We build unmanned aircraft in small series and sell them through dealers to survey, inspection and light delivery crews.
Those crews need a long-endurance quadcopter that folds down for the car and that one person can set up in the field.

1. Volume: 150 a year.
2. Payload: 0.5 to 5 kg under the belly. Payloads up to 120 mm wide and 240 mm high must clear the legs and the ground. Our existing ones bolt on by four M4 screws at 30 x 50 mm and draw 12 V at up to 3 A.
3. Endurance: two hours on one charge with 2 kg of payload, at an average of 800 W. The pack is 44.4 V nominal, to suit the dealers' chargers.
4. Mass: 8.5 kg ready to fly, without payload.
5. Thrust: 75 N from each rotor at full power, for gusts and climbing.
6. Transport: with propellers and legs off, it goes into a case of 550 x 500 x 250 mm inside.
7. Setting up: unfolding, legs, propellers, payload and battery all without tools. A propeller must not fit a motor that turns the other way.
8. Carrying: one handle lifts the aircraft, with 135 N upward.
9. Weather: it works in light rain and dust.
10. Autopilot: it takes the plug-in module that dealers stock, 38 x 38 x 22 mm, with a 2 x 10 header at 1.27 mm pitch.
11. Service: a dealer changes a motor or the autopilot with hand tools.
12. Our shop: we machine metal and assemble. We have no composite lay-up, and our toolroom makes only simple moulds.

**Design reasoning**

## What two hours in the air asks for

Twelve lithium cells in series give 44.4 V. At 36 Ah they hold 12 x 3.7 x 36 = 1,598 Wh, which is two hours at 800 W with nothing in reserve. The cells alone weigh 12 x 0.355 = 4.3 kg, half the mass allowed.

I estimate 9.8 kg ready to fly, so the load cases are:

- **Survey:** 11.8 kg with 2 kg of payload, or 116 N of lift.
- **Full load:** 14.8 kg, or 36 N a rotor.
- **Full power:** 75 N a rotor, which sizes the arms, joints and frame.

Ideal hover power falls as propellers grow. Four of 762 mm sweep 1.82 m², so 116 N needs 116^1.5 / √(2 x 1.225 x 1.82), or about 590 W.

| Choice | Taken | Alternative | Why it loses |
|---|---|---|---|
| Propellers | four of 762 mm | four of 560 mm | 590 x 762 / 560 = 803 W ideal, before any losses |
| Body | skin over a metal box | moulded skin that carries the arms | a 32 x 28 mm nylon stub, at 1 GPa, bends about 0.7° in every 10 mm under 25 N m |
| Arms | front and rear at two heights | all at one height | folded rear pods would land on the front arms' roots |
| Arm lock | over-centre cam | threaded collar | 27 N m on a 16 mm radius needs 1,700 N; a 34 mm thread then takes about 11 N m by hand |

The rotors stand 804 mm apart across and 794 mm fore and aft. The discs therefore clear each other by at least 32 mm in plan, and the wheelbase is 1,130 mm.

## Turning a large propeller slowly

A flat outrunner drives each propeller directly, so there is no gearbox to wear. At 75 N and 3,200 rpm a rotor needs about 2.6 N m. Torque follows thrust, so full-load hover takes 2.6 x 36 / 75 = 1.25 N m, against the motor's rated 1.3. Those 4 % rest on an estimated mass and torque, so the motor's temperature in full-load hover must be measured before release. At 0.112 N m/A the peak draws 23 A.

The bought stator is 76 x 10 mm. Two 6900 bearings sit in the fixed base. Twenty vents in the bell's rim work as a fan. The speed controller lies in the pod below, and its aluminium cover is the heat sink.

## A box round the battery

The pack drops in from above, so the body's heaviest part sits in the middle. Two side walls, two cross frames and a floor surround it. A milled corner at each upright edge takes an arm. The plates' curved edges meet the skin through 1 mm of elastic adhesive, which also takes up the variation of a rotationally moulded wall.

No screwdriver lies level inside the finished skin. The walls and cross frames are therefore pushed onto 4 mm pins, bonded, and kept by clips. This makes the frame hard to repair; whether the buyer can live with that is still to be asked.

## Joints that must not open

At the fold, full thrust gives 75 x 0.327 = 24.5 N m. The sleeve centres on a cone and butts on two lands, one above and one below. The latch pulls 1,100 N, 21 mm to one side; the hinge is 21.5 mm to the other. The lands then carry at least 1,100 x 42.5 / 21.5 = 2,170 N. At 13.8 mm from the axis that resists 30 N m. Each latch is set by load, until the lower land stays shut under 27 N m.

The cam stops 12° past centre, and a pawl hooks it there. The front hinge pins are rolled 15°, so those arms swing downward as they fold and thrust pushes them shut.

The 28 x 26 mm carbon tube sees 75 x 265 = 19,900 N mm at the sleeve's mouth. On 553 mm³ that is 36 MPa, without the rivet holes 8 mm further in. The bought tube has no stated strength yet, so the supplier must give one, and a drilled and bonded arm must be loaded to prove it.

## Hands, not tools

- **Propellers:** pinching two sprung buttons frees the hub. Pins under the hub fit holes that are mirrored on motors of the other hand.
- **Legs:** a threaded collar holds each strut, and a cross pin sets the skid's direction.
- **Payload:** a dovetail shoe slides in, and a sprung 6 mm bolt shuts behind it. The bolt's knob lies behind the right leg, seen from the front, clear of a payload between the legs.
- **Battery:** a quarter-turn latch presses on a rubber buffer in the lid.

## What each piece is made of

| Pieces | Material | Process and what it asks |
|---|---|---|
| Skin | PA6 | rotational moulding in a two-part mould; openings trimmed afterwards |
| Walls, frames, ribs | aluminium 6061-T6, 1.5 mm | laser-cut flat, anodised for bonding |
| Floor | aluminium 7075-T6, 4 mm | laser-cut, countersunk in a jig |
| Corners | aluminium 7075-T6 | milled in four set-ups |
| Fold roots and sleeves | aluminium 7075-T6 | turned, then milled |
| Latch levers; links | aluminium 7075-T6 | milled; laser-cut, then reamed |
| Hinge pins | stainless 420 | turned, hardened, ground |
| Motor bases, bells | aluminium 6061-T6 | turned, then milled |
| Pods | PA6-GF30 | moulded, with one slide for the tube's seat |
| Pod covers | aluminium 5052-H32, 1 mm | laser-cut, one bend |
| Battery case | PC-ABS V0 | moulded, with 0.5° of draft |
| Lid, handle, hatch, tail frame | PA12 | sintered, so no moulds for curved shapes at 150 a year |
| Arm, leg and mast tubes, propellers | carbon fibre | bought, since we have no lay-up |

## Getting power out to the rotors

At full power the pack gives 4 x 23 = 92 A, through a 125 A fuse. A board in the nose splits this into four pairs. Each pair runs inside the stub, fold joint and tube, and lies in waves there as slack for folding. The board also makes 12 V for the payload. The autopilot's carrier board stands in the tail with all its sockets toward the hatch.

The two supply leads between these boards have six cores each. With like plugs they could be swapped, which would mix supply signals with the data bus. One lead therefore has six-pin plugs and the other seven-pin plugs, which don't enter the six-pin sockets. Eight pins are left to the payload lead, which carries 12 V.

## Order of building, and of mending

1. Bond the tail frame into the skin. Fit the corners through the battery bay and the arm roots through the stubs.
2. Lower in the cross frames, complete with boards and leads. Add leg pads, ribs and side walls, then the floor and payload rail.
3. Build each arm on the bench. Slide it into its fork, fit the pin, and set the hinge's drag and the latch's load.
4. Plug in the arms' leads through the front frame's window and the hatch. Shut both last.

In service a motor comes off by four screws under the pod and unplugs as it lifts. The autopilot comes out through the hatch.

## Against the brief

The model below doesn't have four changes yet: the second battery latch, the handle and its seats sized for full load, the new winding and the lower mass. Its release waits for these, for the heat test that settles the power limit, for the motor's temperature in full-load hover, and for the load test of an arm.

| Need | Verdict |
|---|---|
| 150 a year | moulds met: no process needs more than simple ones; capacity not shown: a year takes 600 each of the corners, fold roots and sleeves, whose machine hours must be added up |
| 5 kg payload and its room | room met: 135 mm between the legs at the top, 272 mm to the ground; screws met: the shoe has four M4 holes at 30 x 50 mm; the 12 V supply is specified for 3 A, but has yet to be run at that load; strength in hard landings to be tested |
| Two hours with 2 kg | missed: at an assumed 62 % overall efficiency, 590 W becomes about 950 W, or 1.7 h; at 8.5 kg it would take 950 x (10.5 / 11.8)^1.5 = 797 W, or 2.0 h, which empties the pack and rests on the assumed 62 %, so the power in hover must be measured |
| 8.5 kg | missed: about 9.8 kg, estimated; the metal frame is part of this. 1.3 kg must come out, and a weighed parts list has to show where; if it can't, will the buyer take 9.8 kg and 1.7 h? |
| 75 N a rotor | to be tested at 44.4 V; missed near empty, since at 36 V even the unloaded motor turns only 36 x 85 = 3,060 rpm. The winding needs more than 3,200 / 36 = 89 rpm/V; how much more hangs on its resistance, and everything from the cells to the stator must stand the higher current. The controllers cap the speed at 3,200 rpm, because on a full pack, at 12 x 4.2 = 50.4 V, thrust would pass the 75 N that sizes the arms and joints |
| Transport case | met: about 490 x 435 x 205 mm, with the latch levers shut |
| No tools, keyed propellers | met; propellers must come off before folding |
| 135 N on the handle | missed until a second latch holds the pack's front edge, and then to be tested; with 5 kg aboard the aircraft weighs 145 N, so carry it with 3.5 kg at most. Crews will lift it fully loaded all the same, so the handle, lid, battery latches and their seats must be sized and tested for 145 N and the jerk of lifting |
| Rain and dust | to be tested: the boards are lacquered after soldering, with their sockets and contacts masked; the hatch and battery lid are sealed, but the fold joints and motors are open |
| Autopilot module | met: the carrier board has the 2 x 10 socket at 1.27 mm pitch, and the module's 38 x 38 mm passes the hatch's window of 92 x 44 mm |
| Dealer service | met for motor and autopilot |

Three weak spots remain:

- The battery latch holds only the pack's rear edge. When the aircraft hangs from the handle fully loaded, this latch carries all but the pack, about 14.8 - 4.8 = 10 kg, and the guides must resist up to about 98 N x 0.108 m = 10.6 N m of tilt. A second quarter-turn latch must hold the front edge; its seat on the front frame has to be worked out.
- The battery board would overheat at full current without end, so full power is limited to ten seconds. The autopilot enforces this itself, from the current that the power board measures. A heat test with the new winding has to confirm the ten seconds and set the current it falls back to. That current must lie well above the 950 x (14.8 / 11.8)^1.5 / 36 = 37 A of full-load hover near empty, or the aircraft sinks.
- The payload's data contacts can be touched, and their protection against static discharge is still to be proved.

design.py (build123d, millimetres) builds the pieces and their assembly, and ends with product, the parts list, where each made piece names the folder of its shop programs. Its other words: bodies: what moves as one, the first standing still; joins: how the copies of a body hold; joints: a tree, each at 0 in the pose drawn; stops: copies that meet at the end of a range; followers: pushed along until they touch; springs: their two ends; cables: drawn only; order: each copy with the way it comes from, and how far; show: about six seconds of the product at work; carries: the load of its use; yearly: how many are made in a year; spec: the ratings, loads, sizes and flows of such a product; drives: what moves each axis; tools: tool points with their payload; balances: it walks, flies, swims or balances. Part 1 of 4:

FILE: design.py
"""Long-endurance folding quadcopter: 1130 mm wheelbase, 30 inch propellers, 12-cell smart battery."""

from bisect import bisect
from functools import cache
from itertools import accumulate
from math import acos, atan2, cos, dist, hypot, pi, radians, sin, sqrt, tan

from build123d import *


# ---------------------------------------------------------------- layout: nose toward -y, pairs are (front, rear)
ROTOR_X, ROTOR_Y = 402, 397
ARM_Z = (336, 373)  # the rear arms stand higher, so that they fold over the front ones
ARM_REACH = 335  # from the end of a stub to the rotor axis, at 45 degrees
STUB_X, STUB_Y = ROTOR_X - ARM_REACH / sqrt(2), ROTOR_Y - ARM_REACH / sqrt(2)
FOLD_ROLL = (15, 0)  # the front arms swing down as they fold
FOLD_ANGLE = 142
CORNERS = [(1, -1), (-1, -1), (1, 1), (-1, 1)]  # arms 1 to 4
GLUE = 0.1  # on the diameter of a bonded tube

# ---------------------------------------------------------------- skin
WALL, BOND = 2, 0.2  # BOND: the glue line at a trimmed edge of the skin
BEDDING = 1  # of elastic adhesive between the frame and the skin's unmoulded inside, whose wall varies by 0.4
STUB_D = 32
BELLY_Z, ROOF_Z, ROOF_PEAK_Y = 290, 413, 45
HULL_HALF_W, HULL_HALF_L, HULL_FULLNESS = (117, 114), (196, 190), (4.4, 3)
CHINE_Z, CHINE_R = (335, 371), 10  # the widest line
TUMBLEHOME, UNDERCUT = 0.3, (0.38, 0.33)  # slope of the sides above and below it
ROOF_CROWN, ROOF_FALL, NOSE_DROOP = 17, (26, 19), 40
BELLY_RISE, BELLY_FLAT_L = (5, 32), (120, 110)
SHOULDER_BLEND, BILGE_BLEND, STUB_BLEND = 24, 28, (42, 65)

# ---------------------------------------------------------------- inside the shell
# Two side walls and two frames make a box round the battery, and a corner at each of its edges takes an arm: the skin carries no thrust.
# No driver lies level inside the shell, so the plates are pushed onto pins in the corners and the legs' pads, bonded there, and kept by clips.
BATTERY_W, BATTERY_L, BATTERY_R, BAY_PLAY, SEAL_T = 154, 228, 12, 1.2, 1.7
BAY_X, PLATE_T, FRAME_Y, FRAME_W, SIDE_L = 80, 1.5, 119, 154, 229
FRAME_WINDOWS = ((100, 313, 373), (108, 311, 375))  # width, bottom, top
PLUG_WINDOW, LEAD_NOTCH, LEAD_X, FRAME_TAB_W = (46, 301), (13, 6.5), -38, 8  # the front frame's ways for the battery's plug and the payload lead
FRAME_FEET, SIDE_FEET = [(-25, -15), (15, 25)], [(-100, -40), (29, 39)]  # from, to: the plates stand on the flat of the belly by two feet each
SIDE_WINDOW = [(-92, 307), (-56, 307), (-32, 316), (32, 316), (56, 307), (92, 307), (92, 386), (-10, 386), (-92, 375)]  # the sill is deep over the leg
SIDE_NOTCH = (33, 295)  # length, top
BRACES, BRACE_W = [(-96, 302), (-46, 386), (0, 302), (46, 392), (96, 340)], 7
RIB_YS, RIB_TAB, RIB_TAB_ZS, LOOM_SLOT, LOOM_X, LOOM_Z = (-29, 29), 6, (305, 391), (56, 14), 92, 354
CORNER_D, CORNER_MOUTH, CORNER_FLOOR_T, CORNER_RIB, CORNER_FILLET = 31.5, -78, 4, 4, 4
CLEAT_ZS, CLEAT_H, CLEAT_FROM = ((-24, 24), (-28, 14)), 9, 17  # a corner's two cleats: over the arm's axis, height, and how far beside the axis they begin
CLEAT_X, CLEAT_T, CLEAT_PIN = 68, 6, (72.5, 109.5)  # behind the frame; x of the pin in the frame, y of the one in the side wall
FRAME_PIN_D, FRAME_PIN_L, FRAME_PIN_PROUD, FRAME_CLIP = 4, 10, 2, (3.2, 7, 0.6)  # DIN 6799 3.2: groove, outside, thickness
FLOOR_Z, FLOOR_T, FLOOR_W, FLOOR_WINDOW = BELLY_Z + WALL + 0.5, 4, 56, (60, 16)  # it lies on the rail's bosses and the leg pads, clear of the skin
BULKHEAD_W, BULKHEAD_ZS, BULKHEAD_T = 130, (298, 379), 2
BULKHEAD_FIXINGS = [(x, z) for x in (-60, 60) for z in (308, 372)]  # push rivets in the front one, which comes off in service; screws in the rear one
PUSH_RIVET_D, PLUG_PLATE_W, PLUG_PLATE_TOP, PLUG_PLATE_SCREWS = 3.1, 72, 314, [(x, 306) for x in (-30, 30)]
BOARD_POSTS = [(x, z) for x in (-46, 46) for z in (316, 358)]
DRAINS, DRAIN_D = [(0, -140), (-50, 70), (50, -70)], 4
HATCH_Y, HATCH_W, HATCH_H, HATCH_Z, GASKET_T = 162, 112, 56, 348, 1
HATCH_SCREWS = [(x, HATCH_Z + z) for x in (-51, 51) for z in (-18, 18)]
HATCH_WINDOW, HATCH_OPENING, HATCH_LAND = (92, 44), (HATCH_W + 0.8, HATCH_H + 0.8, 8.4), 3.5
INSERT_M3, INSERT_M4, INSERT_M5 = (4, 4), (5, 8), (6, 6)  # hole, length
LATCH_Y, LATCH_Z, LATCH_REACH, LATCH_SEAT_R, LATCH_SEAT_T, LATCH_SEAT_SCREWS = 125, 409, 21, 17, 9, [(x, 393) for x in (-11, 11)]
TURN_W, TURN_T, TURN_PLAY, TURN_PIVOT, TURN_HEAD, TURN_GROOVE = 14, 5.5, 1, (5, 3), (9, 2.5), (9, 1.2)  # the battery's latch; pairs are (diameter, length)
# Its ramp rides onto a buffer in the lid, which holds the pack down with 45 N and takes up 0.85 either way in the height of pack and seat.
TURN_RAMP_H, TURN_RAMP_ANGLE, TURN_RAMP_FROM = 2.5, 30, -11
TURN_RAMP_APEX = (-TURN_W / 2 - 1, TURN_RAMP_H + tan(radians(TURN_RAMP_ANGLE)))  # 1 beside the bar
BUFFER_D, BUFFER_H, BUFFER_SQUEEZE, BUFFER_AT = 8, 8, 1.4, (1, LATCH_Y - 16.5)
BUFFER_Z = LATCH_Z + BUFFER_SQUEEZE - BUFFER_H
DETENT_R, DETENT_BODY, DETENT_BALL, DETENT_RISE, DIMPLE_D, TURN_WEB = 12, (6, 7), 5, 0.7, 3.5, (16, 3)  # web: radius, thickness
GUIDE_X, GUIDE_Y, GUIDE_W, GUIDE_ZS, GUIDE_PLAY = BOARD_POSTS[-1][0], 98, 8, (308, 378), 0.2
MAST_D, MAST_LEAN, MAST_Y, MAST_Z, MAST_SOCKET, MAST_KEY = 12, 22, 166, 401, 18, 2
PAYLOAD_SQUARE, PAYLOAD_LEAD_Y, PAYLOAD_LEAD_D = 80, -42, 14

# ---------------------------------------------------------------- landing gear
SKID_X, SKID_D, SKID_L = 172, 10, 420
FOOT_D, FOOT_L, FOOT_END = 22, 80, 5
SPLAY, STRUT_D = 19.5, 18
PAD_Z = 284  # where the axis of a leg meets its pad under the belly
LEG_L = (PAD_Z - FOOT_D / 2) / cos(radians(SPLAY))
LEG_FLANGE_D, LEG_FLANGE_W, LEG_FLANGE_T = 44, 30, 3.5
PAD_X, PAD_SIZE = 74, (31, 52, 5)  # it passes through the skin
PAD_SCREWS, PAD_POCKET = [(x, y) for x in (62.5, 72.5) for y in (-21.5, 21.5)], (70, 17, 19, 5.5)  # to the floor; x, width, length, depth
UPSTAND_T, UPSTAND_TOP, UPSTAND_PINS = 5, 305, [(y, 300.5) for y in (-21, 0, 21)]  # behind the side wall
LEG_SCREWS = [(x, y) for x in (-9.5, 9.5) for y in (-13.5, 13.5)]

# ---------------------------------------------------------------- fold joint: x along the arm from the stub's end, y toward the hinge
SPIGOT_D, SPIGOT_L, JOINT_BORE = 27, 100, 24  # it passes the stub, and is bonded and screwed in its corner
# Three screws go in through its bore; places are (y, z)
SPIGOT_END_T, SPIGOT_END_BORE, ROOT_SCREW_D, ROOT_CIRCLE = 4, 14, 2.5, 19
ROOT_DOWEL, *ROOT_SCREWS = [(ROOT_CIRCLE / 2 * cos(radians(a)), ROOT_CIRCLE / 2 * sin(radians(a))) for a in (0, 60, 180, 300)]
TUBE_D, TUBE_WALL, TUBE_START = 28, 1, 16
RIVET_D, RIVET_X, POD_RIVET_X = 3, 62, -50  # they clock the sleeve and the pod on the tube
SPLIT, SLEEVE_D, SLEEVE_END = 8, 30.4, 70
# The sleeve's conical pilot enters the root, and the two butt only on a land above and a land below it, toward the hinge
FOLD_PILOT_R, FOLD_PILOT_L, FOLD_PILOT_ANGLE, FOLD_PILOT_PLAY, LAND_YS = 13.6, 1.4, 20, 0.05, (0, 8)
HINGE, HINGE_D, BUSH_D, BUSH_L, BUSH_FLANGE = (13.5, 21.5), 5, 6, 4.5, (10, 0.5)
HINGE_DRAW = 0.04  # the bushes lie so much further out than the pin, so that the hinge has no play when the faces butt
EAR_R, EAR_W, EAR_BORE, EAR_BUSH_L, EAR_LEAD_IN, TONGUE_R, TONGUE_W, TONGUE_END = 5, 21.2, 7, 5, 0.8, 5.5, 10, 29
EAR_GAP = TONGUE_W + 2 * BUSH_FLANGE[1] + 0.1
# A lock nut and disc springs under the fork draw the pin's collar onto the tongue, and that onto the lower ear. The nut is turned until the arm
# takes 0.6 N m to swing, about 330 N; this holds a folded arm, whose weight gives 0.3 N m
HINGE_THREAD, HINGE_SLOT, DRAG_FITTED, DISC_D, DISC_BORE = 4, (1, 1), 1.7, 10, 4.2
WEB_X, STOP_X, STOP_STEP_Y, STOP_FACE = SPLIT - 0.3, 3.5, 17.7, 11  # folded, the tongue's back lies on the edge of a step in the root's web
LAND_RELIEFS = [(-STUB_D / 2 - 0.2, LAND_YS[0]), (LAND_YS[1], HINGE[1] - EAR_R)]
LUG_FILLET = 3.2

# The latch: a cam in a hooked seat draws two links, a trunnion and its screw against a stack of disc springs behind the sleeve's lug.
# The screw is set by load, not by length: it is turned in until the lower land stays shut with 27 N m on the arm. That gives about 1100 N
# over 0.75 of the stack's travel, whatever its free height; the lever then takes 20 N.
LATCH_LINE, LATCH_W, LATCH_PIN_D, LATCH_PLAY = -21, 8, 3, 0.04
CAM_PIN_X, STOP_PIN_X, CAM_R, CAM_THROW = -5.3, 41, 4.8, 1.7
SEAT_ANGLE, PAST_CENTRE = 30, 12  # the seat is hooked by more than the angle of friction; shut, the cam stands past its dead centre
CAM = (CAM_PIN_X + CAM_THROW * cos(radians(SEAT_ANGLE - PAST_CENTRE)), LATCH_LINE - CAM_THROW * sin(radians(SEAT_ANGLE - PAST_CENTRE)))
SHIM_T, SHIM_SPAN = 0.5, (-1.4, 1.6)  # a hard face on the seat, greased
HOOK_R = 3.6  # the throat of the horn, which carries the latch's whole pull
SHIM = Pos(*CAM) * Rot(0, 0, -SEAT_ANGLE) * Pos(CAM_R - LATCH_PLAY, 0)  # the links' pull takes up the play of their two pivots
LINK_W, LINK_T, LINK_PLAY = 8, 2, 0.2
LEDGE_Y, LEDGE_W, HORN_Y, HORN_END, LUG_START, LUG_X = LATCH_LINE + LINK_W / 2, 14, -25.5, 11, 54, 60.5
TRUNNION_D, JOURNAL_D, TRUNNION_X, STACK_FITTED = 8, 4, 54.7, 5.05
LEVER_END, LEVER_BACK, LEVER_BELLY, HEEL_ANGLE = 86, -31, -24.5, 20

# The safety pawl lies in the lever and hooks under the stop pin; it has to be pressed before the lever lifts
PAWL_PIVOT, PAWL_PIN_D, PAWL_T, PAWL_SLOT_W = (STOP_PIN_X, -26.8), 2, 3, 3.2
PAWL_SLOT, PAWL_ROOF_Y, PAWL_SPRING_AT = (31, 43, 50), -27.8, (46.5, -29)  # centres: the slot is open to the second, and roofed to the third
PAWL_SPRING_D, PAWL_SPRING_WIRE, PAWL_SPRING_L, PAWL_SPRING_FREE = 2.8, 0.35, 6.5, 8
PAWL_OUTLINE = [(40.4, -19.3), (42.7, -19.3), (42.7, -23.4), (38, -24), (34, -23), (27, -23), (27, LEVER_BELLY), (33, LEVER_BELLY), (33, -33.2),
                (37, -33.2), (37.5, -29.2), (42.2, -29.2), (43, -27), (44.7, -26.5), (44.7, -22.5), (48.1, -22.5), (48.1, -23.2), (49, -23.2),
                (49, -21.5), (44.6, -16.5), (43, -16.5)]  # hook, tail, button, heel, spring seat

# ---------------------------------------------------------------- pod and motor: z up from the axis of the arm, x outward
POD_ROWS = [  # x, half width, bottom, top
    (-70, 15.5, -15.5, 15.5), (-62, 15.5, -15.5, 15.5), (-54, 15.6, -15.5, 15.6), (-46, 16.3, -15.5, 16.3), (-38, 18.5, -15.5, 18.5),
    (-28, 23, -15.3, 23), (-16, 27.5, -14.8, 28), (-4, 29.5, -13.6, 29), (8, 28.5, -11, 27), (18, 24, -6.8, 23),
    (25, 18, -2.3, 18.5), (29, 12, 1.5, 14.5), (31, 6.5, 4.5, 11.5),
]
POD_TOP, POD_WALL, TUBE_END = 9, 2.4, -39
POD_OPENING = [(-36.5, 12.4), (-28, 20), (-16, 25), (-4, 27), (8, 26), (18, 21.2), (27, 11)]  # x, half width
POD_DRAIN, POD_DRAIN_D = (-18, 0), 2.5
COVER_T, COVER_R, COVER_BEND_X, COVER_SLOPE = 1, 1, -26.5, 30  # it shuts the pod under the motor, and is the controller's heat sink
COVER_EDGE = [(-16, 27), (-4, 29), (8, 28), (18, 23.4), (25, 17), (29.5, 8)]  # x, half width
COVER_TAIL = [(0, 22.6), (10.5, 14.2), (14, 7)]  # along the slope, half width
POD_RIM = POD_TOP - COVER_T
ESC_XS, ESC_W, ESC_X, ESC_Z, BOARD_T = (-31.5, 25), 24, -4, 3.9, 1.6  # its three bulk capacitors hang under it
ESC_WINGS = (12, 48)  # between the motor's bosses, for the two converters: length, span
ESC_SCREWS, GAP_PAD, GAP_PAD_X = [(-24, y) for y in (-8.5, 8.5)], (17, 22, 2), 7.2
PHASE_YS, PHASE_PIN_D, PHASE_SOCKET_D, PHASE_SLOT, PHASE_PLUG_TOP = (4.4, 0, -4.4), 2, 3, (13.8, 5), 14  # the motor plugs in as it is set down
MOTOR_SCREWS = [(x, y) for x in (-12.6, 12.6) for y in (-18, 18)]  # four M4 on a 44 circle
# Each screw clamps metal only: a sleeve bonded in the pod bears on the cover, and its pilot goes on into the motor's base
MOTOR_SCREW_Z, LIMITER_FLANGE, LIMITER_D, LIMITER_PILOT, LIMITER_BORE = 4, (8, 1.5), 7, (5.6, 1), 4.2  # pilot: diameter, depth of its seat
AIR_WINDOW = (22.4, 16, 15.4)  # in the outer side of the base's foot: from x, width, top
BEARING_BORE, BEARING_D, BEARING_W, BEARING_ZS = 10, 22, 6, (15, 28)  # 6900
STATOR_BORE, STATOR_D, STATOR_Z, STATOR_H, SLOTS, POLES = 50, 75.6, 22, 10, 36, 42
AIR_GAP, CAN_D, CAN_BORE, CAN_ZS = 0.4, 83.5, 81, (20, 38)
BELL_D, BELL_ZS, VENTS, VENT_W, VENT_H, VENT_R, FIN_R = 88, (41.2, 45), 20, 10, 3.5, 42.7, 39.2
BELL_SPIGOT_Z, BELL_PRESS = 33.2, 0.08  # an unbroken ring under the vents, pressed into the flux ring with retaining compound
DISH_R, DISH_Z = (27, 35), 16.4
HUB_R, WAY_R, AIR_HOLE_D, KIDNEY_ANGLE, KIDNEY_Z = (14, 23.2), 18.6, 8, 27, 11.5  # hollow round the bearing tube, and the holes in its floor
PILOT_D, LOCK_CIRCLE = 8, 20
LOCK_SCREWS = [(LOCK_CIRCLE / 2 * cos(radians(a)), LOCK_CIRCLE / 2 * sin(radians(a))) for a in (45, 135, 225, 315)]

# Turned outlines: (radius, z) or (radius, z, chamfer), from the bottom up, outside and inside.
BASE_OUT = [(26, POD_TOP, 0.4), (26, 12), (29.5, 12), (41, 18.4), (41, 19.2), (27, 19.2), (27, STATOR_Z), (STATOR_BORE / 2 - 0.02, STATOR_Z),
            (STATOR_BORE / 2 - 0.02, STATOR_Z + STATOR_H, 0.4), (HUB_R[0], STATOR_Z + STATOR_H), (HUB_R[0], 34, 0.4)]
SEAT_R = BEARING_D / 2 + 0.01  # H7, with retaining compound: a press would open up in hot aluminium
BASE_IN = [(SEAT_R, POD_TOP, 0.5), (SEAT_R, BEARING_ZS[0] + BEARING_W), (9.5, BEARING_ZS[0] + BEARING_W), (9.5, BEARING_ZS[1]),
           (SEAT_R, BEARING_ZS[1]), (SEAT_R, BEARING_ZS[1] + BEARING_W, 0.4)]
LIMITER_OUT = [(LIMITER_FLANGE[0] / 2, MOTOR_SCREW_Z), (LIMITER_FLANGE[0] / 2, MOTOR_SCREW_Z + LIMITER_FLANGE[1]),
               (LIMITER_D / 2, MOTOR_SCREW_Z + LIMITER_FLANGE[1]), (LIMITER_D / 2, POD_RIM), (LIMITER_PILOT[0] / 2 - 0.03, POD_RIM),
               (LIMITER_PILOT[0] / 2 - 0.03, POD_TOP + LIMITER_PILOT[1] - 0.2, 0.3)]
LIMITER_IN = [(LIMITER_BORE / 2, LIMITER_OUT[0][1]), (LIMITER_BORE / 2, LIMITER_OUT[-1][1])]
SHAFT_OUT = [(BEARING_BORE / 2, BEARING_ZS[0] + 0.2, 0.4), (BEARING_BORE / 2, BEARING_ZS[1] + BEARING_W), (6.25, BEARING_ZS[1] + BEARING_W),
             (6.25, 37.7), (13, 37.7, 0.3), (13, BELL_ZS[0], 0.3), (PILOT_D / 2 - 0.015, BELL_ZS[0]), (PILOT_D / 2 - 0.015, 47, 0.4)]
SPACER_OUT = [(6.25, BEARING_ZS[0] + BEARING_W, 0.2), (6.25, BEARING_ZS[1], 0.2)]
SPACER_IN = [(5.05, BEARING_ZS[0] + BEARING_W), (5.05, BEARING_ZS[1])]
CAN_OUT = [(CAN_D / 2, CAN_ZS[0], 0.3), (CAN_D / 2, CAN_ZS[1])]
CAN_IN = [(CAN_BORE / 2, CAN_ZS[0]), (CAN_BORE / 2, CAN_ZS[1], 0.3)]
BELL_OUT = [((CAN_BORE + BELL_PRESS) / 2, BELL_SPIGOT_Z, 0.4), ((CAN_BORE + BELL_PRESS) / 2, CAN_ZS[1]), (BELL_D / 2, CAN_ZS[1], 0.3),
            (BELL_D / 2, 42.6), (BELL_D / 2 - 0.6, 43.2), (21, BELL_ZS[1])]
BELL_IN = [(FIN_R, BELL_SPIGOT_Z), (FIN_R, BELL_ZS[0]), (PILOT_D / 2, BELL_ZS[0], 0.4), (PILOT_D / 2, BELL_ZS[1])]

# ---------------------------------------------------------------- propeller and its lock
CUP_D, CUP_BORE, CUP_FLOOR, PROP_Z, PROP_HUB_D, PROP_HUB_T, PROP_BORE = 40, 35, 47.5, 60, 36, 7.5, 10
BUTTON_Z, BUTTON_D, STEM_D, BUTTON_TRAVEL = 53.5, 7, 4, 3.2
# A button's self-locking taper wedges under both lips of a tapered keyhole that lies a little low, and so draws the hub onto the cup's floor.
# Spring and spin drive it home, with TAKE_UP to spare for wear and tolerance
TAPER_FROM, TAPER_ANGLE, TAKE_UP, KEYHOLE_PLAY, KEYHOLE_DROP, KEYHOLE_SLOT = 16.8, 8, 0.5, 0.15, 0.2, 4.4
TAPER = [(BUTTON_D / 2 - 0.03 - (x - TAPER_FROM) * tan(radians(TAPER_ANGLE)), x) for x in (TAPER_FROM, CUP_D / 2)]
KEYHOLE = [(radius + KEYHOLE_PLAY, x) for radius, x in TAPER]
# The pin in a button's neck goes on into a hole in the cup's floor, which is mirrored for the other hand of propeller
KEEPER, KEEPER_D, KEEPER_L, KEY_HOLE_D, CUP_TURN = (10, 3.3), 2.5, 14, 2.9, 19
KEEPERS = [KEEPER, (-KEEPER[0], -KEEPER[1])]
CUP_SCREWS = [(LOCK_CIRCLE / 2 * cos(radians(a + CUP_TURN)), LOCK_CIRCLE / 2 * sin(radians(a + CUP_TURN))) for a in (45, 135, 225, 315)]
NECK = (KEEPER[0] - KEEPER_D / 2 - TAKE_UP, KEEPER[0] + KEEPER_D / 2 + BUTTON_TRAVEL)
PROP_SCREW_Z, CAP_Z = 72, PROP_Z + PROP_HUB_T
CUP_OUT = [(CUP_D / 2, BELL_ZS[1], 0.4), (CUP_D / 2, PROP_Z - 0.5, 0.4)]
CUP_IN = [(PILOT_D / 2, BELL_ZS[1], 0.3), (PILOT_D / 2, CUP_FLOOR), (CUP_BORE / 2, CUP_FLOOR), (CUP_BORE / 2, PROP_Z - 0.5, 0.6)]
HUB_OUT = [(CUP_BORE / 2 - 0.04, CUP_FLOOR, 0.8), (CUP_BORE / 2 - 0.04, PROP_Z, 0.3), (PROP_BORE / 2 - 0.03, PROP_Z),
           (PROP_BORE / 2 - 0.03, PROP_Z + 4, 0.5)]
BUTTON_OUT = [(BUTTON_D / 2 - 0.03, 6.5, 0.3), (BUTTON_D / 2 - 0.03, NECK[0]), (STEM_D / 2, NECK[0]), (STEM_D / 2, NECK[1]),
              (BUTTON_D / 2 - 0.03, NECK[1]), *TAPER, (STEM_D / 2, CUP_D / 2), (STEM_D / 2, 23.5),
              (BUTTON_D / 2 - 0.03, 23.5), (BUTTON_D / 2 - 0.03, 24.7, 0.4)]
SPRING_D, SPRING_WIRE, SPRING_L, SPRING_FREE = 6.3, 0.6, 2 * BUTTON_OUT[0][1], 17.5
CAP_OUT = [(13, CAP_Z, 0.3), (13, CAP_Z + 2.5), (15, CAP_Z + 3.5), (15, CAP_Z + 5.5), (11.8, CAP_Z + 8.8), (8, CAP_Z + 9.5)]
BLADE_ROWS = [  # radius, chord, thickness, pitch angle, how far the middle of the chord trails, its height over the hub's middle
    (12, 30, 6.8, 0, 0, 0), (26, 29, 6.8, 1, 0, 0), (40, 32, 6.8, 8, 0, -0.3), (54, 46, 6.8, 21, 2, -1.5),
    (68, 62, 6.6, 25, 4, -2), (84, 69, 6.2, 24, 5, -1), (110, 71, 5.6, 21, 5, 0.5), (150, 68, 4.9, 17, 5, 3),
    (200, 61, 4.2, 14, 4, 5.5), (250, 53, 3.5, 11.5, 4, 7.5), (300, 44, 2.8, 9.5, 4, 9), (335, 37, 2.3, 8.5, 4, 9),
    (355, 32, 2, 8, 5, 7.5), (368, 26, 1.7, 8, 7, 4.5), (376, 19, 1.4, 8, 9, 1.5), (381, 9, 1, 8, 12, -1.5),
]

# ---------------------------------------------------------------- turned outlines of the fold joint and the legs, along their own axes
pilot_at = lambda depth, play=0: (FOLD_PILOT_R + play - depth * tan(radians(FOLD_PILOT_ANGLE)), SPLIT - depth)
ROOT_IN = [(SPIGOT_END_BORE / 2, -SPIGOT_L, 0.4), (SPIGOT_END_BORE / 2, SPIGOT_END_T - SPIGOT_L), (JOINT_BORE / 2, SPIGOT_END_T - SPIGOT_L),
           (JOINT_BORE / 2, SPLIT - FOLD_PILOT_L - 0.2, 0.4), pilot_at(FOLD_PILOT_L + 0.2, FOLD_PILOT_PLAY), (*pilot_at(0, FOLD_PILOT_PLAY), 0.2)]
ROOT_SPIGOT = [(SPIGOT_D / 2, -SPIGOT_L, 0.6), (SPIGOT_D / 2, 0)]
CORNER_IN = [(SPIGOT_END_BORE / 2, -SPIGOT_L - CORNER_FLOOR_T, 0.4), (SPIGOT_END_BORE / 2, -SPIGOT_L), ((SPIGOT_D + GLUE) / 2, -SPIGOT_L),
             ((SPIGOT_D + GLUE) / 2, CORNER_MOUTH, 0.6)]
JOURNAL_END = LATCH_W / 2 + LINK_PLAY + LINK_T
TRUNNION_OUT = [(JOURNAL_D / 2, -JOURNAL_END, 0.3), (JOURNAL_D / 2, -LATCH_W / 2), (TRUNNION_D / 2, -LATCH_W / 2), (TRUNNION_D / 2, LATCH_W / 2),
                (JOURNAL_D / 2, LATCH_W / 2), (JOURNAL_D / 2, JOURNAL_END, 0.3)]
SLEEVE_NECK = [(STUB_D / 2, TONGUE_END), (SLEEVE_D / 2, LUG_START)]
SLEEVE_PILOT = [pilot_at(FOLD_PILOT_L), pilot_at(0)]
SLEEVE_IN = [(JOINT_BORE / 2, SPLIT - FOLD_PILOT_L, 0.4), (JOINT_BORE / 2, TUBE_START), ((TUBE_D + GLUE) / 2, TUBE_START),
             ((TUBE_D + GLUE) / 2, SLEEVE_END, 0.3)]
NUT_Z, COLLAR_Z = -EAR_W / 2 - DRAG_FITTED, TONGUE_W / 2 + BUSH_FLANGE[1]
HINGE_PIN_OUT = [(HINGE_THREAD / 2, NUT_Z - 6.2, 0.5), (HINGE_THREAD / 2, 0.6 - EAR_W / 2), (HINGE_D / 2 - 0.015, 0.6 - EAR_W / 2, 0.3),
                 (HINGE_D / 2 - 0.015, COLLAR_Z), (EAR_BORE / 2 - 0.015, COLLAR_Z), (EAR_BORE / 2 - 0.015, EAR_W / 2 + 1.2, 0.4)]
COLLAR_THREAD, COLLAR_PITCH, SOCKET_END, SOCKET_BORE, LEG_PIN_Z, STRUT_TOP, TEE_SEAT = 22, 1, -28, 14, -12, -31, 8  # M22 x 1
SOCKET_OUT = [(COLLAR_THREAD / 2, SOCKET_END, 0.7), (COLLAR_THREAD / 2, -19), (10.2, -19), (10.2, -17), (COLLAR_THREAD / 2, -17),
              (COLLAR_THREAD / 2, -LEG_FLANGE_T), (LEG_FLANGE_D / 2, -LEG_FLANGE_T, 0.3), (LEG_FLANGE_D / 2, 0)]
SOCKET_IN = [(SOCKET_BORE / 2, SOCKET_END, 0.6), (SOCKET_BORE / 2, 0)]
PLUG_OUT = [((STRUT_D - 2 - GLUE) / 2, STRUT_TOP - 24, 0.5), ((STRUT_D - 2 - GLUE) / 2, STRUT_TOP), (10.2, STRUT_TOP), (10.2, SOCKET_END),
            (SOCKET_BORE / 2 - 0.03, SOCKET_END), (SOCKET_BORE / 2 - 0.03, LEG_PIN_Z + 3, 0.5)]
PLUG_IN = [(5, STRUT_TOP - 24), (5, LEG_PIN_Z + 3)]
TEE_OUT = [(3, -6.4), (6, -5.2), (8.4, -2), (STRUT_D / 2 + 1.5, TEE_SEAT - 2), (STRUT_D / 2 + 1.5, 30), (STRUT_D / 2 + 1, 34)]  # 4 off the ground
TEE_IN, TEE_DRILL, TEE_DRILL_POINT = [((STRUT_D + GLUE) / 2, TEE_SEAT), ((STRUT_D + GLUE) / 2, 34)], 12, 2.2
COLLAR_TOP, COLLAR_SKIRT_R = -16.5, 11.4  # the skirt squeezes a ring in the socket's groove, which keeps the collar from shaking loose
COLLAR_OUT = [(10.5, -40), (13, -34), (13, COLLAR_TOP, 0.6)]
COLLAR_IN = [(STRUT_D / 2 + 0.1, -40), (STRUT_D / 2 + 0.1, STRUT_TOP), (11.2, STRUT_TOP), (11.2, SOCKET_END), (COLLAR_THREAD / 2, SOCKET_END),
             (COLLAR_THREAD / 2, -19), (COLLAR_SKIRT_R, -19), (COLLAR_SKIRT_R, COLLAR_TOP, 0.4)]

# ---------------------------------------------------------------- battery, boards, mast, payload mount
BATTERY_Z, LID_Z, CASE_SIDE, CASE_END = FLOOR_Z + FLOOR_T, 372, 2, 2.5
# The foam between the cells takes up 11 mm, 9 % of their thickness, at half its own; two straps keep the swelling off the case
CELLS, CELL_T, CELL_L, CELL_H, CELL_PITCH, CELL_FRONT = 12, 10.5, 194, 90, 12.5, -90
STACK_W, STRAP_W, STRAP_T, STRAP_YS = CELLS * CELL_PITCH - (CELL_PITCH - CELL_T), 25, 0.2, (-40, 40)
CELL_Z, TAB_Z, TAB_W, TAB_T = BATTERY_Z + CASE_SIDE + STRAP_T + CELL_H / 2, 22, 20, 0.4
CUSHION, CUSHION_Y, CUSHION_ZS, CUSHION_Z = (120, 14, 10), 102.6, (315, 350), 387.6  # foam behind the stack, and under the lid's ribs
GUARD_Y, GUARD_T, GUARD_ZS, TAP_Z = -95.5, 1.2, (300, 385), 380  # between the cells' tabs and the board
GUARD_BEAM_H, GUARD_SKIRT, GUARD_SKIRT_ZS = 8, (4.5, 1.6), (304, 383)  # the beam takes the stack's thrust, and the skirts close off the tabs
FUSE_AT, FUSE_PITCH, FUSE_SIZE, FUSE_SEAT_Y, STACK_LEADS = (47, 308), 30, (41, 12, 1), -103.5, [(68.5, 325), (-68.5, 319)]
LID_SCREW_XS, LID_SCREW_Z, LUG_Y = (-30, 30), 366, BATTERY_L / 2 - CASE_END - 0.15
BMS_L, BMS_W, BMS_Z, BMS_POST, DRAFT = 128, 48, 345, 10, 0.5
BMS_SCREWS = [(x, z) for x in (-59, 59) for z in (-19, 19)]
# The battery has the socket, whose contacts are sunk; the bay has the shrouded plug, which floats on two grommets
PLUG_Y, PLUG_Z, PLUG_ZS, PLUG_W, PLUG_SCREW_XS, GROMMET = -106.5, 306, (297.5, 310.8), 42, (-18, 18), (7, 9, 1)  # grommet: hole, flange, its thickness
PLUG_FACE, PLUG_SCREW = BULKHEAD_T + GROMMET[2] - FRAME_Y, ((3, 5), (4, BULKHEAD_T + 2 * GROMMET[2]), (7, 2.5))
PLUG_SLOT = (24, 9)  # passes the leads with their lugs
NICHE, NICHE_Z = (43.6, 29, 2), 313  # half of it lies in the case
SOCKET_NOSE, SOCKET_NOSE_Z, SOCKET_SCREW_XS, SOCKET_FLANGE_T = (26, 9), 303, (-17, 17), 4
SOCKET_TOP = NICHE_Z + CASE_END + SOCKET_FLANGE_T
HANDLE_YS, HANDLE_ZS, HANDLE_FOOT, HANDLE_W, HANDLE_T = (-41, 72), (408.5, 441), (16, 14), 21, 7
HANDLE_FEET = (HANDLE_YS[0] + HANDLE_FOOT[1] / 2, HANDLE_YS[1] - HANDLE_FOOT[1] / 2)
LID_RIB_YS = [y + side * HANDLE_FOOT[1] / 2 for y in HANDLE_FEET for side in (-1, 1)]
WINDOW_W, WINDOW_L, WINDOW_T, LID_PAD = 38, 28, 1.5, 4
WINDOW = Pos(0, -84, 403.7) * Rot(10, 0, 0)
POWER_BUTTON = Pos(0, -56, 407) * Rot(6, 0, 0)
PDB_L, PDB_W, PDB_POST = 104, 54, 30  # it stands ahead of the front frame, and its sockets face the bay
# The battery's leads end in ring lugs on two screw terminals
TERMINAL_W, TERMINAL_H, TERMINAL_PITCH, LUG_RING, LUG_BARREL, LUG_L = 10, 5, 4.435, (8, 1), (5.6, 6), 14
TERMINAL_PINS = [(x * TERMINAL_PITCH, y * TERMINAL_PITCH) for x in (-1, 0, 1) for y in (-1, 0, 1) if x or y]
PDB_Y, PDB_Z = -FRAME_Y - PLATE_T - PDB_POST - BOARD_T, (BOARD_POSTS[0][1] + BOARD_POSTS[1][1]) / 2
CARRIER_L, CARRIER_W, CARRIER_POST = 86, 40, 20  # it stands on the rear bulkhead, and all its sockets and screws face the hatch
CARRIER_SCREWS = [(x, y) for x in (-39, 39) for y in (-15.5, 15.5)]
CARRIER_POSTS = [(x, HATCH_Z - y) for x, y in CARRIER_SCREWS]
# The autopilot's header of 2 x 10 pins at 1.27 enters a socket on the board, and four soldered spacers carry the module
CONTROLLER, CONTROLLER_FLANGE_T, CONTROLLER_SCREWS = (38, 38, 22), 3, [(x, y) for x in (-15, 15) for y in (-15, 15)]
HEADER, HEADER_PITCH, SPACER_D, SPACER_H, SPACER_HOLE = (3.1, 13.1, 4.4), 1.27, 5.1, 6, 3.7
HEADER_PINS = [((column - 0.5) * HEADER_PITCH, (row - 4.5) * HEADER_PITCH) for column in range(2) for row in range(10)]
PUCK_Y, PUCK_Z, PUCK_D, SEAT_D, SEAT_T, MAST_TOP = 187, 444, 69, 50, 5, 38
PUCK_SCREWS = [(18 * cos(radians(a)), 18 * sin(radians(a))) for a in (90, 210, 330)]
RAIL_W, RAIL_L, RAIL_T, DOVETAIL_W, DOVETAIL_H, DOVETAIL_ANGLE = 72, 94, 7, 52, 4.5, 60
SHOE_YS, SHOE_T, SHOE_PLAY, SHOE_LEAD_IN, CONTACT_W, RAIL_BOSS_D, RAIL_SLOT = (-38, 47), 5.5, 0.1, 3, 24, 9, (13, 6)
SHOE_BOSS_D, SHOE_BOSS_Z, SHOE_DROP = 8, -10, 0.2  # the payload lies on four bosses; the shoe hangs in both flanks
# The shoe's tooth pushes a sprung bolt aside; this shuts behind it by itself, and its self-locking taper wedges the shoe on the stop pins.
# The bolt's knob lies behind the right leg, outside any payload that passes between the legs
BOLT_Y, BOLT_Z, BOLT_D, BOLT_TIP, BOLT_TAPER, BOLT_TRAVEL, BOLT_TAKE_UP = 40, -4.8, 6, 20, (4, 10), 4.5, 0.6  # taper: length, angle
BOLT_CLIP, BOLT_LUGS, BOLT_LUG_W, BOLT_LUG_Z = (4, 9, 0.7), ((30.2, 35.2), (52, 57)), 10, -9.5  # DIN 6799 4; from x to x
BOLT_CLIP_XS = (BOLT_LUGS[0][0] - BOLT_TRAVEL - BOLT_CLIP[2], BOLT_LUGS[0][1] + BOLT_TAKE_UP)  # one ends the pull, the other seats the spring
BOLT_SPRING_D, BOLT_SPRING_WIRE, BOLT_SPRING_X, BOLT_SPRING_FREE = 8, 0.8, BOLT_CLIP_XS[1] + BOLT_CLIP[2], 20
BOLT_SPRING_L = BOLT_LUGS[1][0] - BOLT_SPRING_X
KNOB_X, KNOB_D, KNOB_L, KNOB_THREAD = 76, 18, 13, (5, 7)
BOLT_GROOVES = [(BOLT_CLIP_XS[0], BOLT_CLIP_XS[0] + BOLT_CLIP[2] + 0.05), (BOLT_CLIP_XS[1], BOLT_SPRING_X + 0.05)]
BOLT_RELIEF, TOOTH_X = (3.8, 1.5), BOLT_TIP + BOLT_TAPER[0]
bolt_radius = lambda x: BOLT_D / 2 - (TOOTH_X - x) * tan(radians(BOLT_TAPER[1]))
BOLT_OUT = [(bolt_radius(BOLT_TIP), BOLT_TIP, 0.5), (BOLT_D / 2, TOOTH_X),
            *[(d / 2, x) for a, b in BOLT_GROOVES for d, x in ((BOLT_D, a), (BOLT_CLIP[0], a), (BOLT_CLIP[0], b), (BOLT_D, b))],
            (BOLT_D / 2, KNOB_X), (BOLT_RELIEF[0] / 2, KNOB_X), (BOLT_RELIEF[0] / 2, KNOB_X + BOLT_RELIEF[1]),
            (KNOB_THREAD[0] / 2, KNOB_X + BOLT_RELIEF[1]), (KNOB_THREAD[0] / 2, KNOB_X + KNOB_THREAD[1], 0.5)]
TOOTH = [(10.5, 29), (18, 21), (TOOTH_X, 34), *[(x, BOLT_Y - bolt_radius(x)) for x in (TOOTH_X, 10.5)]]  # round a boss: ramp, nose, back
SHOE_SCREWS = [(x, y) for x in (-15, 15) for y in (-16.5, 33.5)]
STOP_PINS = [(x, SHOE_YS[0] - 1.5) for x in (-17, 17)]
PAYLOAD_SCREWS = [(x, y) for x in (-PAYLOAD_SQUARE / 2, PAYLOAD_SQUARE / 2) for y in (-PAYLOAD_SQUARE / 2, PAYLOAD_SQUARE / 2)]
FLOOR_SCREWS = PAYLOAD_SCREWS + [(side * x, y) for side in (1, -1) for x, y in PAD_SCREWS]

CELL_XS = [(k - (CELLS - 1) / 2) * CELL_PITCH for k in range(CELLS)]
LINK_XS = [x + CELL_PITCH / 2 for x in CELL_XS[:-1]]

# ---------------------------------------------------------------- where leads meet the boards, in each board's own x and y, pairs are (plus, minus)
PLUG_H, XT30_H = 4.2, 10.6  # latching sockets of 1.25 pitch, and the sockets for the drives' supply
ESC_POWER, ESC_SIGNAL, ESC_PHASES = [(-22, 2.6), (-22, -2.6)], (ESC_XS[0], 0), [(WAY_R - ESC_X, y) for y in PHASE_YS]
PDB_BATTERY = [(-7.5, -4), (7.5, -4)]
PDB_ARMS = [[(-sx * 45, (9 if sy > 0 else -7) + y) for y in (2.5, -2.5)] for sx, sy in CORNERS]
PDB_SUPPLIES, PDB_PAYLOAD, PDB_DATA = [(33, 22), (-33, 22)], (20, -PDB_W / 2), (0, -PDB_W / 2)
CARRIER_ARMS = [(sx * 38, sy * 5) for sx, sy in CORNERS]
CARRIER_SUPPLIES, CARRIER_GNSS, CARRIER_RADIO = [(27, 12), (-27, 12)], (27, -1), (-27, -9)
BMS_CELLS, BMS_PACK, BMS_DATA = [(18, -12), (-32, -14)], [(8, -10), (-8, -10)], (0, -4)
BMS_TAPS = (BMS_L / 2, 0)
BMS_BUTTON, BMS_SCREEN, BMS_THERMISTOR = ((x, BMS_W / 2) for x in (-12, 0, 12))

ON_BASE = (Align.CENTER, Align.CENTER, Align.MIN)
HANGING = (Align.CENTER, Align.CENTER, Align.MAX)


# ================================================================ helpers
def plane_x(x):
    """Sketch plane at x: u is y, v is z, and it looks toward +x."""
    return Plane.YZ.offset(x)


def plane_y(y):
    """Sketch plane at y: u is x, v is z, and it looks toward -y."""
    return Plane.XZ.offset(-y)


def plane_z(z):
    return Plane.XY.offset(z)


def chamfered(points):
    """An outline in which each (radius, z, chamfer) is replaced by the two ends of its chamfer."""
    out = []
    for before, point, after in zip([points[-1], *points], points, [*points[1:], points[0]]):
        toward = lambda other: tuple(a + (b - a) * point[2] / dist(point[:2], other[:2]) for a, b in zip(point[:2], other))
        out += [toward(before), toward(after)] if len(point) > 2 else [point]
    return out


def half_section(outside, inside=None):
    """The half section of a turned piece about Z."""
    inside = inside or [(0, outside[0][1]), (0, outside[-1][1])]
    return Plane.XZ * Face(Wire.make_polygon(chamfered([*outside, *inside[::-1]])))


def bore_section(inside):
    """The half section of what a through bore takes away, with the chamfers at its mouths."""
    rim = lambda point: (point[0] + 1, point[1])
    return half_section(chamfered([rim(inside[0]), *inside, rim(inside[-1])])[1:-1])


def round_hollows(sketch, radius, at_radius):
    """Fillets the corners of a lugged ring that lie on the ring."""
    fillet([v for v in sketch.vertices() if abs(hypot(v.X, v.Y) - at_radius) < 1e-3 and abs(v.Y) > 1e-3], radius)


def arm_frame(sx, sy):
    """At the end of a stub: x along the arm, z up."""
    return Location(Plane((sx * STUB_X, sy * STUB_Y, ARM_Z[sy > 0]), x_dir=(sx, sy, 0), z_dir=(0, 0, 1)))


def leg_frame(side):
    """On a leg's pad: z up the strut, x outward."""
    return Rot(0, 0, 0 if side > 0 else 180) * Pos(SKID_X, 0, FOOT_D / 2) * Rot(0, -SPLAY, 0) * Pos(0, 0, LEG_L)


ARMS = [arm_frame(*corner) for corner in CORNERS]
HANDS = [-sx * sy for sx, sy in CORNERS]  # 1: the hinge is on the arm's left, and its propeller turns clockwise
FOLDS = [arm * Rot(90 - hand * (90 + FOLD_ROLL[sy > 0]), 0, 0) for arm, hand, (_, sy) in zip(ARMS, HANDS, CORNERS)]
HINGES = [fold * Pos(*HINGE) * Rot(90 - 90 * hand, 0, 0) for fold, hand in zip(FOLDS, HANDS)]  # z up the pin
MOTORS = [arm * Pos(ARM_REACH, 0, 0) for arm in ARMS]  # the lock's buttons lie along the arm, and the blades across it
BELLS = [motor * Rot(0, 0, hand * CUP_TURN) for motor, hand in zip(MOTORS, HANDS)]
LEGS = [leg_frame(side) for side in (1, -1)]
MAST = Pos(0, MAST_Y, MAST_Z) * Rot(-MAST_LEAN, 0, 0)

# Mouths of the holes for inserts, pins and screws, with z out of the hole.
UPSIDE_DOWN, FORWARD, BACKWARD, ALONG_X = Rot(180, 0, 0), Rot(90, 0, 0), Rot(-90, 0, 0), Location(Plane.YZ)
HATCH_SEATS = [Pos(x, HATCH_Y, z) * BACKWARD for x, z in HATCH_SCREWS]

NUT_SEATS = [*(Pos(x, -FRAME_Y, z) * BACKWARD for x, z in PLUG_PLATE_SCREWS), *(Pos(x, FRAME_Y, z) * FORWARD for x, z in BULKHEAD_FIXINGS)]
LEG_SEATS = [leg * Pos(x, y, 0) * UPSIDE_DOWN for leg in LEGS for x, y in LEG_SCREWS]
LATCH_SEATS = [Pos(x, FRAME_Y + PLATE_T, z) * FORWARD for x, z in LATCH_SEAT_SCREWS]
FUSE_SEATS = [Pos(FUSE_AT[0] + side * FUSE_PITCH / 2, FUSE_SEAT_Y, FUSE_AT[1]) * FORWARD for side in (1, -1)]
CLEATS = [[(sx, sy, ARM_Z[sy > 0] + z) for z in CLEAT_ZS[sy > 0]] for sx, sy in CORNERS]
FRAME_SEATS = [Pos(sx * CLEAT_PIN[0], sy * FRAME_Y, z) * Rot(90 * sy, 0, 0) for pair in CLEATS for sx, sy, z in pair]
WALL_SEATS = [Pos(sx * BAY_X, sy * CLEAT_PIN[1], z) * Rot(0, -90 * sx, 0) for pair in CLEATS for sx, sy, z in pair]
UPSTAND_SEATS = [Pos(sx * BAY_X, y, z) * Rot(0, -90 * sx, 0) for sx in (1, -1) for y, z in UPSTAND_PINS]
PIN_SEATS = FRAME_SEATS + WALL_SEATS + UPSTAND_SEATS
toward_middle = lambda place: Vector(-place.X, 0).normalized() if abs(place.Y) == FRAME_Y else Vector(0, -place.Y or 1).normalized()
CLIP_SEATS = [Location(Plane(seat.position, x_dir=toward_middle(seat.position).cross(seat.z_axis.direction), z_dir=seat.z_axis.direction))
              for seat in PIN_SEATS]  # each clip goes on from the middle of its plate
CASE_FRONT = Pos(0, -BATTERY_L / 2, LID_Z) * Rot(DRAFT, 0, 0) * FORWARD * Pos(0, -LID_Z, 0)  # on the front wall, y up as in the product
BMS = CASE_FRONT * Pos(0, BMS_Z, -CASE_END - BMS_POST - BOARD_T)
CASE_SCREWS = [Rot(0, 0, turn) * CASE_FRONT * Pos(x, LID_SCREW_Z, 0) for turn, xs in ((0, LID_SCREW_XS), (180, LID_SCREW_XS[::-1])) for x in xs]
CASE_SCREWS += [CASE_FRONT * Pos(x, BMS_Z + y, 0) for x, y in BMS_SCREWS]
LID_SEATS = [screw * Pos(0, 0, -CASE_END - 0.1) for screw in CASE_SCREWS[:4]]

RAIL, PUCK = Pos(0, 0, BELLY_Z - RAIL_T), Pos(0, PUCK_Y, PUCK_Z)
PDB, ESC = Pos(0, PDB_Y, PDB_Z) * Rot(0, 0, 180) * FORWARD, Pos(ESC_X, 0, ESC_Z)
CARRIER, BOLT = Pos(0, FRAME_Y + CARRIER_POST, HATCH_Z) * BACKWARD, RAIL * Pos(0, BOLT_Y, BOLT_Z) * ALONG_X
RADIO, RADIO_AT, ANTENNA = (50, 28, 11), Pos(0, FRAME_Y, HATCH_Z) * BACKWARD, (34, 10, 1)
THERMISTOR = Pos(CELL_XS[7], CELL_FRONT + 30, CELL_Z + CELL_H / 2)


# ================================================================ the skin
def blend(a, b, size):
    """The lesser of two distances, with the corner between them rounded over size."""
    return min(a, b) - max(size - abs(a - b), 0) ** 3 / (6 * size**2)


def outside_skin(x, y, z):
    """How far a point lies outside the skin: sides, roof and belly blended into a hull."""
    rear, t = y > 0, min(max(y / 300 + 0.5, 0), 1)
    along = lambda pair: pair[0] + (pair[1] - pair[0]) * t * t * (3 - 2 * t)
    w, l, n, above = along(HULL_HALF_W), HULL_HALF_L[rear], along(HULL_FULLNESS), z - along(CHINE_Z)
    u, v = abs(x) / w + 1e-9, abs(y) / l + 1e-9
    plan = (u**n + v**n) ** (1 / n)
    sides = (plan - 1) / hypot((u / plan) ** (n - 1) / w, (v / plan) ** (n - 1) / l)
    sides += (TUMBLEHOME if above > 0 else along(UNDERCUT)) * (hypot(above, CHINE_R) - CHINE_R)
    aft = y > ROOF_PEAK_Y
    run = (y - ROOF_PEAK_Y) / (HULL_HALF_L[1] + (-ROOF_PEAK_Y if aft else ROOF_PEAK_Y))
    roof = ROOF_Z - ROOF_CROWN * (x / 100) ** 2 - ROOF_FALL[aft] * run**2 - (0 if aft else NOSE_DROOP * run**6)
    belly = BELLY_Z - 1 + BELLY_RISE[rear] * (max(abs(y) - BELLY_FLAT_L[rear], 0) / 70) ** 2
    skin = -blend(blend(-sides, roof - z, SHOULDER_BLEND), z - belly, BILGE_BLEND)
    for k, sy in enumerate((-1, 1)):
        dx, dy = abs(x) - STUB_X, sy * y - STUB_Y
        fade = max(-(dx + dy) / sqrt(2) - 60, 0) ** 2 / 100
        skin = blend(skin, hypot((dx - dy) / sqrt(2), z - ARM_Z[k]) - STUB_D / 2 + fade, STUB_BLEND[k])
    return skin


def on_skin(start, way):
    """Where a line from inside meets the skin."""
    at = lambda far: [a + far * b for a, b in zip(start, way)]
    far, step = 0, 6
    while outside_skin(*at(far + step)) < 0:
        far += step
    for _ in range(16):
        step /= 2
        far += step * (outside_skin(*at(far + step)) < 0)
    return at(far)


def skin_normal(p):
    steps = [(0.1, 0, 0), (0, 0.1, 0), (0, 0, 0.1)]
    return Vector([outside_skin(*(Vector(p) + step)) - outside_skin(*(Vector(p) - step)) for step in steps]).normalized()


@cache
def skin_rib(sy, share, heading):
    """Points at even steps from roof to belly, in an upright half plane that starts on the way to a stub."""
    middle = (BELLY_Z + ROOF_Z) / 2
    start = (share * STUB_X, share * sy * STUB_Y, middle + (ARM_Z[sy > 0] - middle) * min(share / 0.6, 1))
    way = lambda a: (sin(a) * cos(radians(heading)), sin(a) * sy * sin(radians(heading)), cos(a))
    angles = [pi * k / 90 for k in range(91)]
    fine = [on_skin(start, way(a)) for a in angles]
    run = [0, *accumulate(dist(a, b) for a, b in zip(fine, fine[1:]))]
    spots = [(bisect(run, s := run[-1] * k / 28) - 1, s) for k in range(1, 28)]
    between = [on_skin(start, way(angles[i] + angles[1] * (s - run[i]) / (run[i + 1] - run[i]))) for i, s in spots]
    return [fine[0], *between, fine[-1]]


@cache
def hull(inset=0):
    """The body, or the room that lies inset inside it: each quarter is one loft from the middle planes to the end of its stub."""
    shares = [0, 0.08, 0.16, 0.24, 0.32, 0.39, 0.45, 0.5, 0.545, 0.585, 0.62, 0.65, 0.68, 0.71, 0.74, 0.77, 0.8, 0.84, 0.88, 0.92, 0.96, 1]
    faces = []
    for sy in (-1, 1):
        ribs = []
        for share in shares:
            spread = 45 + 45 * (max(share - 0.8, 0) / 0.2) ** 2
            normal = skin_normal if share < 1 else lambda p: (Vector(p) - (STUB_X, sy * STUB_Y, ARM_Z[sy > 0])).normalized()
            sides = [[Vector(p) - normal(p) * inset for p in skin_rib(sy, share, 45 + s * spread)] for s in (-1, 1)]
            ribs.append(Wire([Edge.make_spline(points, parameters=list(range(29))) for points in (sides[0], sides[1][::-1])]))
        quarter = [*Shell.make_loft(ribs).faces(), Face(ribs[-1])]
        faces += [*quarter, *(face.mirror(Plane.YZ) for face in quarter)]
    return Solid(Shell(faces)).split(plane_z(BELLY_Z + inset))


def battery_outline(grow=0, mode=Mode.ADD):
    return RectangleRounded(BATTERY_W + 2 * grow, BATTERY_L + 2 * grow, BATTERY_R + grow, mode=mode)


def latch_outline(grow=0):
    """The plan of the latch's seat, carried on into the bay."""
    with BuildSketch() as outline:
        with Locations((0, LATCH_Y - LATCH_SEAT_R / 2)):
            SlotCenterToCenter(LATCH_SEAT_R, 2 * (LATCH_SEAT_R + grow), rotation=90)
    return outline.sketch


def battery_inside():
    return RectangleRounded(BATTERY_W - 2 * CASE_SIDE, BATTERY_L - 2 * CASE_END, BATTERY_R - CASE_SIDE)


# ================================================================ airframe
def make_shell():
    with BuildPart() as shell:
        add(hull())
        add(hull(WALL), mode=Mode.SUBTRACT)
        with BuildSketch(plane_z(LID_Z)):
            battery_outline(BAY_PLAY)
            add(latch_outline(BOND))
        extrude(amount=ROOF_Z, mode=Mode.SUBTRACT)
        with BuildSketch(plane_y(HATCH_Y)):
            with Locations((0, HATCH_Z)):
                RectangleRounded(*HATCH_OPENING)
        extrude(amount=-30, mode=Mode.SUBTRACT)
        with BuildSketch(plane_z(BELLY_Z)):
            with Locations((PAD_X, 0), (-PAD_X, 0)):
                RectangleRounded(PAD_SIZE[0] + 2 * BOND, PAD_SIZE[1] + 2 * BOND, PAD_SIZE[2] + BOND)
            with Locations(PAYLOAD_SCREWS):
                Circle(RAIL_BOSS_D / 2 + BOND)
            with Locations((0, PAYLOAD_LEAD_Y)):
                Circle(PAYLOAD_LEAD_D / 2)  # passes the lead's plug; the rail, bedded in sealant, covers it
            with Locations(DRAINS):
                Circle(DRAIN_D / 2)
        extrude(amount=8, both=True, mode=Mode.SUBTRACT)
        with Locations(MAST):
            Hole(MAST_D / 2 + BOND, 10)
    return shell.part


def make_bay_seal():
    """Sponge on the edge of the bay's opening; the battery's lid squeezes it by 30 %."""
    with BuildPart() as seal:
        with BuildSketch(plane_z(LID_Z)):
            battery_outline(BAY_PLAY)
            battery_outline(BAY_PLAY - SEAL_T, Mode.SUBTRACT)
        extrude(amount=ROOF_Z + 5 - LID_Z)
        add(hull(), mode=Mode.INTERSECT)
        add(hull(WALL + BEDDING), mode=Mode.SUBTRACT)
    return seal.part


def room_section(plane):
    """What a plate of the frame may fill of a plane, in the plane's own coordinates."""
    return plane.to_local_coords(hull(WALL + BEDDING).intersect(Face.make_rect(1000, 1000, plane)).faces()[0])


def plate_feet(spans):
    for start, end in spans:
        with Locations((start, BELLY_Z + WALL + GLUE)):
            Rectangle(end - start, 3 * BEDDING, align=(Align.MIN, Align.MIN))


def make_rib(y):
    with BuildPart() as rib:
        with BuildSketch():
            add(room_section(plane_y(y)))
            with Locations((BAY_X + PLATE_T, 0)):
                Rectangle(STUB_X, 2 * ROOF_Z, align=(Align.MIN, Align.MIN), mode=Mode.INTERSECT)
            with Locations([(BAY_X + 0.2, z) for z in RIB_TAB_ZS]):
                Rectangle(PLATE_T, RIB_TAB, align=(Align.MIN, Align.CENTER))
            with Locations((LOOM_X, LOOM_Z)):
                SlotOverall(*LOOM_SLOT, rotation=90, mode=Mode.SUBTRACT)
        extrude(amount=PLATE_T)
    return rib.part


def make_rib_b():
    return make_rib(RIB_YS[0])


def make_rib_c():
    return make_rib(RIB_YS[1])


def make_side_wall():
    with BuildSketch() as windows:
        Polygon(*SIDE_WINDOW, align=None)
        for start, end in zip(BRACES, BRACES[1:]):
            SlotCenterPoint((Vector(start) + Vector(end)) / 2, end, BRACE_W, mode=Mode.SUBTRACT)
        offset(amount=-3)
        offset(amount=3)
    with BuildPart() as wall:
        with BuildSketch():
            add(room_section(plane_x(BAY_X + PLATE_T)))
            Rectangle(SIDE_L, 4 * ROOF_Z, mode=Mode.INTERSECT)
            Rectangle(SIDE_NOTCH[0], 2 * SIDE_NOTCH[1], mode=Mode.SUBTRACT)  # clears the leg's screws
            plate_feet(SIDE_FEET)
            add(windows.sketch, mode=Mode.SUBTRACT)
            with Locations([(y, z) for y in RIB_YS for z in RIB_TAB_ZS]):
                Rectangle(PLATE_T + 0.2, RIB_TAB + 0.2, mode=Mode.SUBTRACT)
            with Locations([(seat.position.Y, seat.position.Z) for seat in WALL_SEATS + UPSTAND_SEATS if seat.position.X > 0]):
                Circle(FRAME_PIN_D / 2 + GLUE, mode=Mode.SUBTRACT)
        extrude(amount=PLATE_T)
    return wall.part


def make_frame(side):
    width, bottom, top = FRAME_WINDOWS[side > 0]
    with BuildSketch() as window:
        with Locations((0, bottom)):
            Rectangle(width, top - bottom, align=(Align.CENTER, Align.MIN))
        if side < 0:
            with Locations((0, PLUG_WINDOW[1])):
                Rectangle(PLUG_WINDOW[0], top - bottom, align=(Align.CENTER, Align.MIN))
            for x, z in BOARD_POSTS:  # tabs for the power board; the lower ones run down to the sill
                with Locations((x * (1 + width / 4 / abs(x)), z + FRAME_TAB_W / 2)):
                    Rectangle(width / 2 + FRAME_TAB_W, FRAME_TAB_W if z > PDB_Z else z - PLUG_WINDOW[1], align=(Align.CENTER, Align.MAX),
                              mode=Mode.SUBTRACT)
        fillet(window.vertices(), 1.9)
    with BuildPart() as frame:
        with BuildSketch():
            add(room_section(plane_y(side * (FRAME_Y + PLATE_T))))
            Rectangle(FRAME_W, 4 * ROOF_Z, mode=Mode.INTERSECT)
            plate_feet(FRAME_FEET)
            add(window.sketch, mode=Mode.SUBTRACT)
            with Locations([(seat.position.X, seat.position.Z) for seat in FRAME_SEATS if seat.position.Y * side > 0]):
                Circle(FRAME_PIN_D / 2 + GLUE, mode=Mode.SUBTRACT)
            with Locations(PLUG_PLATE_SCREWS if side < 0 else BULKHEAD_FIXINGS + LATCH_SEAT_SCREWS):
                Circle(2.1, mode=Mode.SUBTRACT)  # self-clinching nuts, and the latch seat's screws
            if side < 0:
                for diameter, places in ((3.4, BOARD_POSTS), (PUSH_RIVET_D, BULKHEAD_FIXINGS)):
                    with Locations(places):
                        Circle(diameter / 2, mode=Mode.SUBTRACT)
            with Locations((LEAD_X, BELLY_Z + WALL) if side < 0 else (0, LATCH_Z)):  # way for the payload lead, or room for the latch seat
                Rectangle(*((LEAD_NOTCH[0], 2 * LEAD_NOTCH[1]) if side < 0 else (2 * (LATCH_SEAT_R + BOND), 2 * (LATCH_SEAT_T + BOND))),
                          mode=Mode.SUBTRACT)
        extrude(amount=PLATE_T)
    return frame.part


def make_front_frame():
    return make_frame(-1)


def make_rear_frame():
    return make_frame(1)
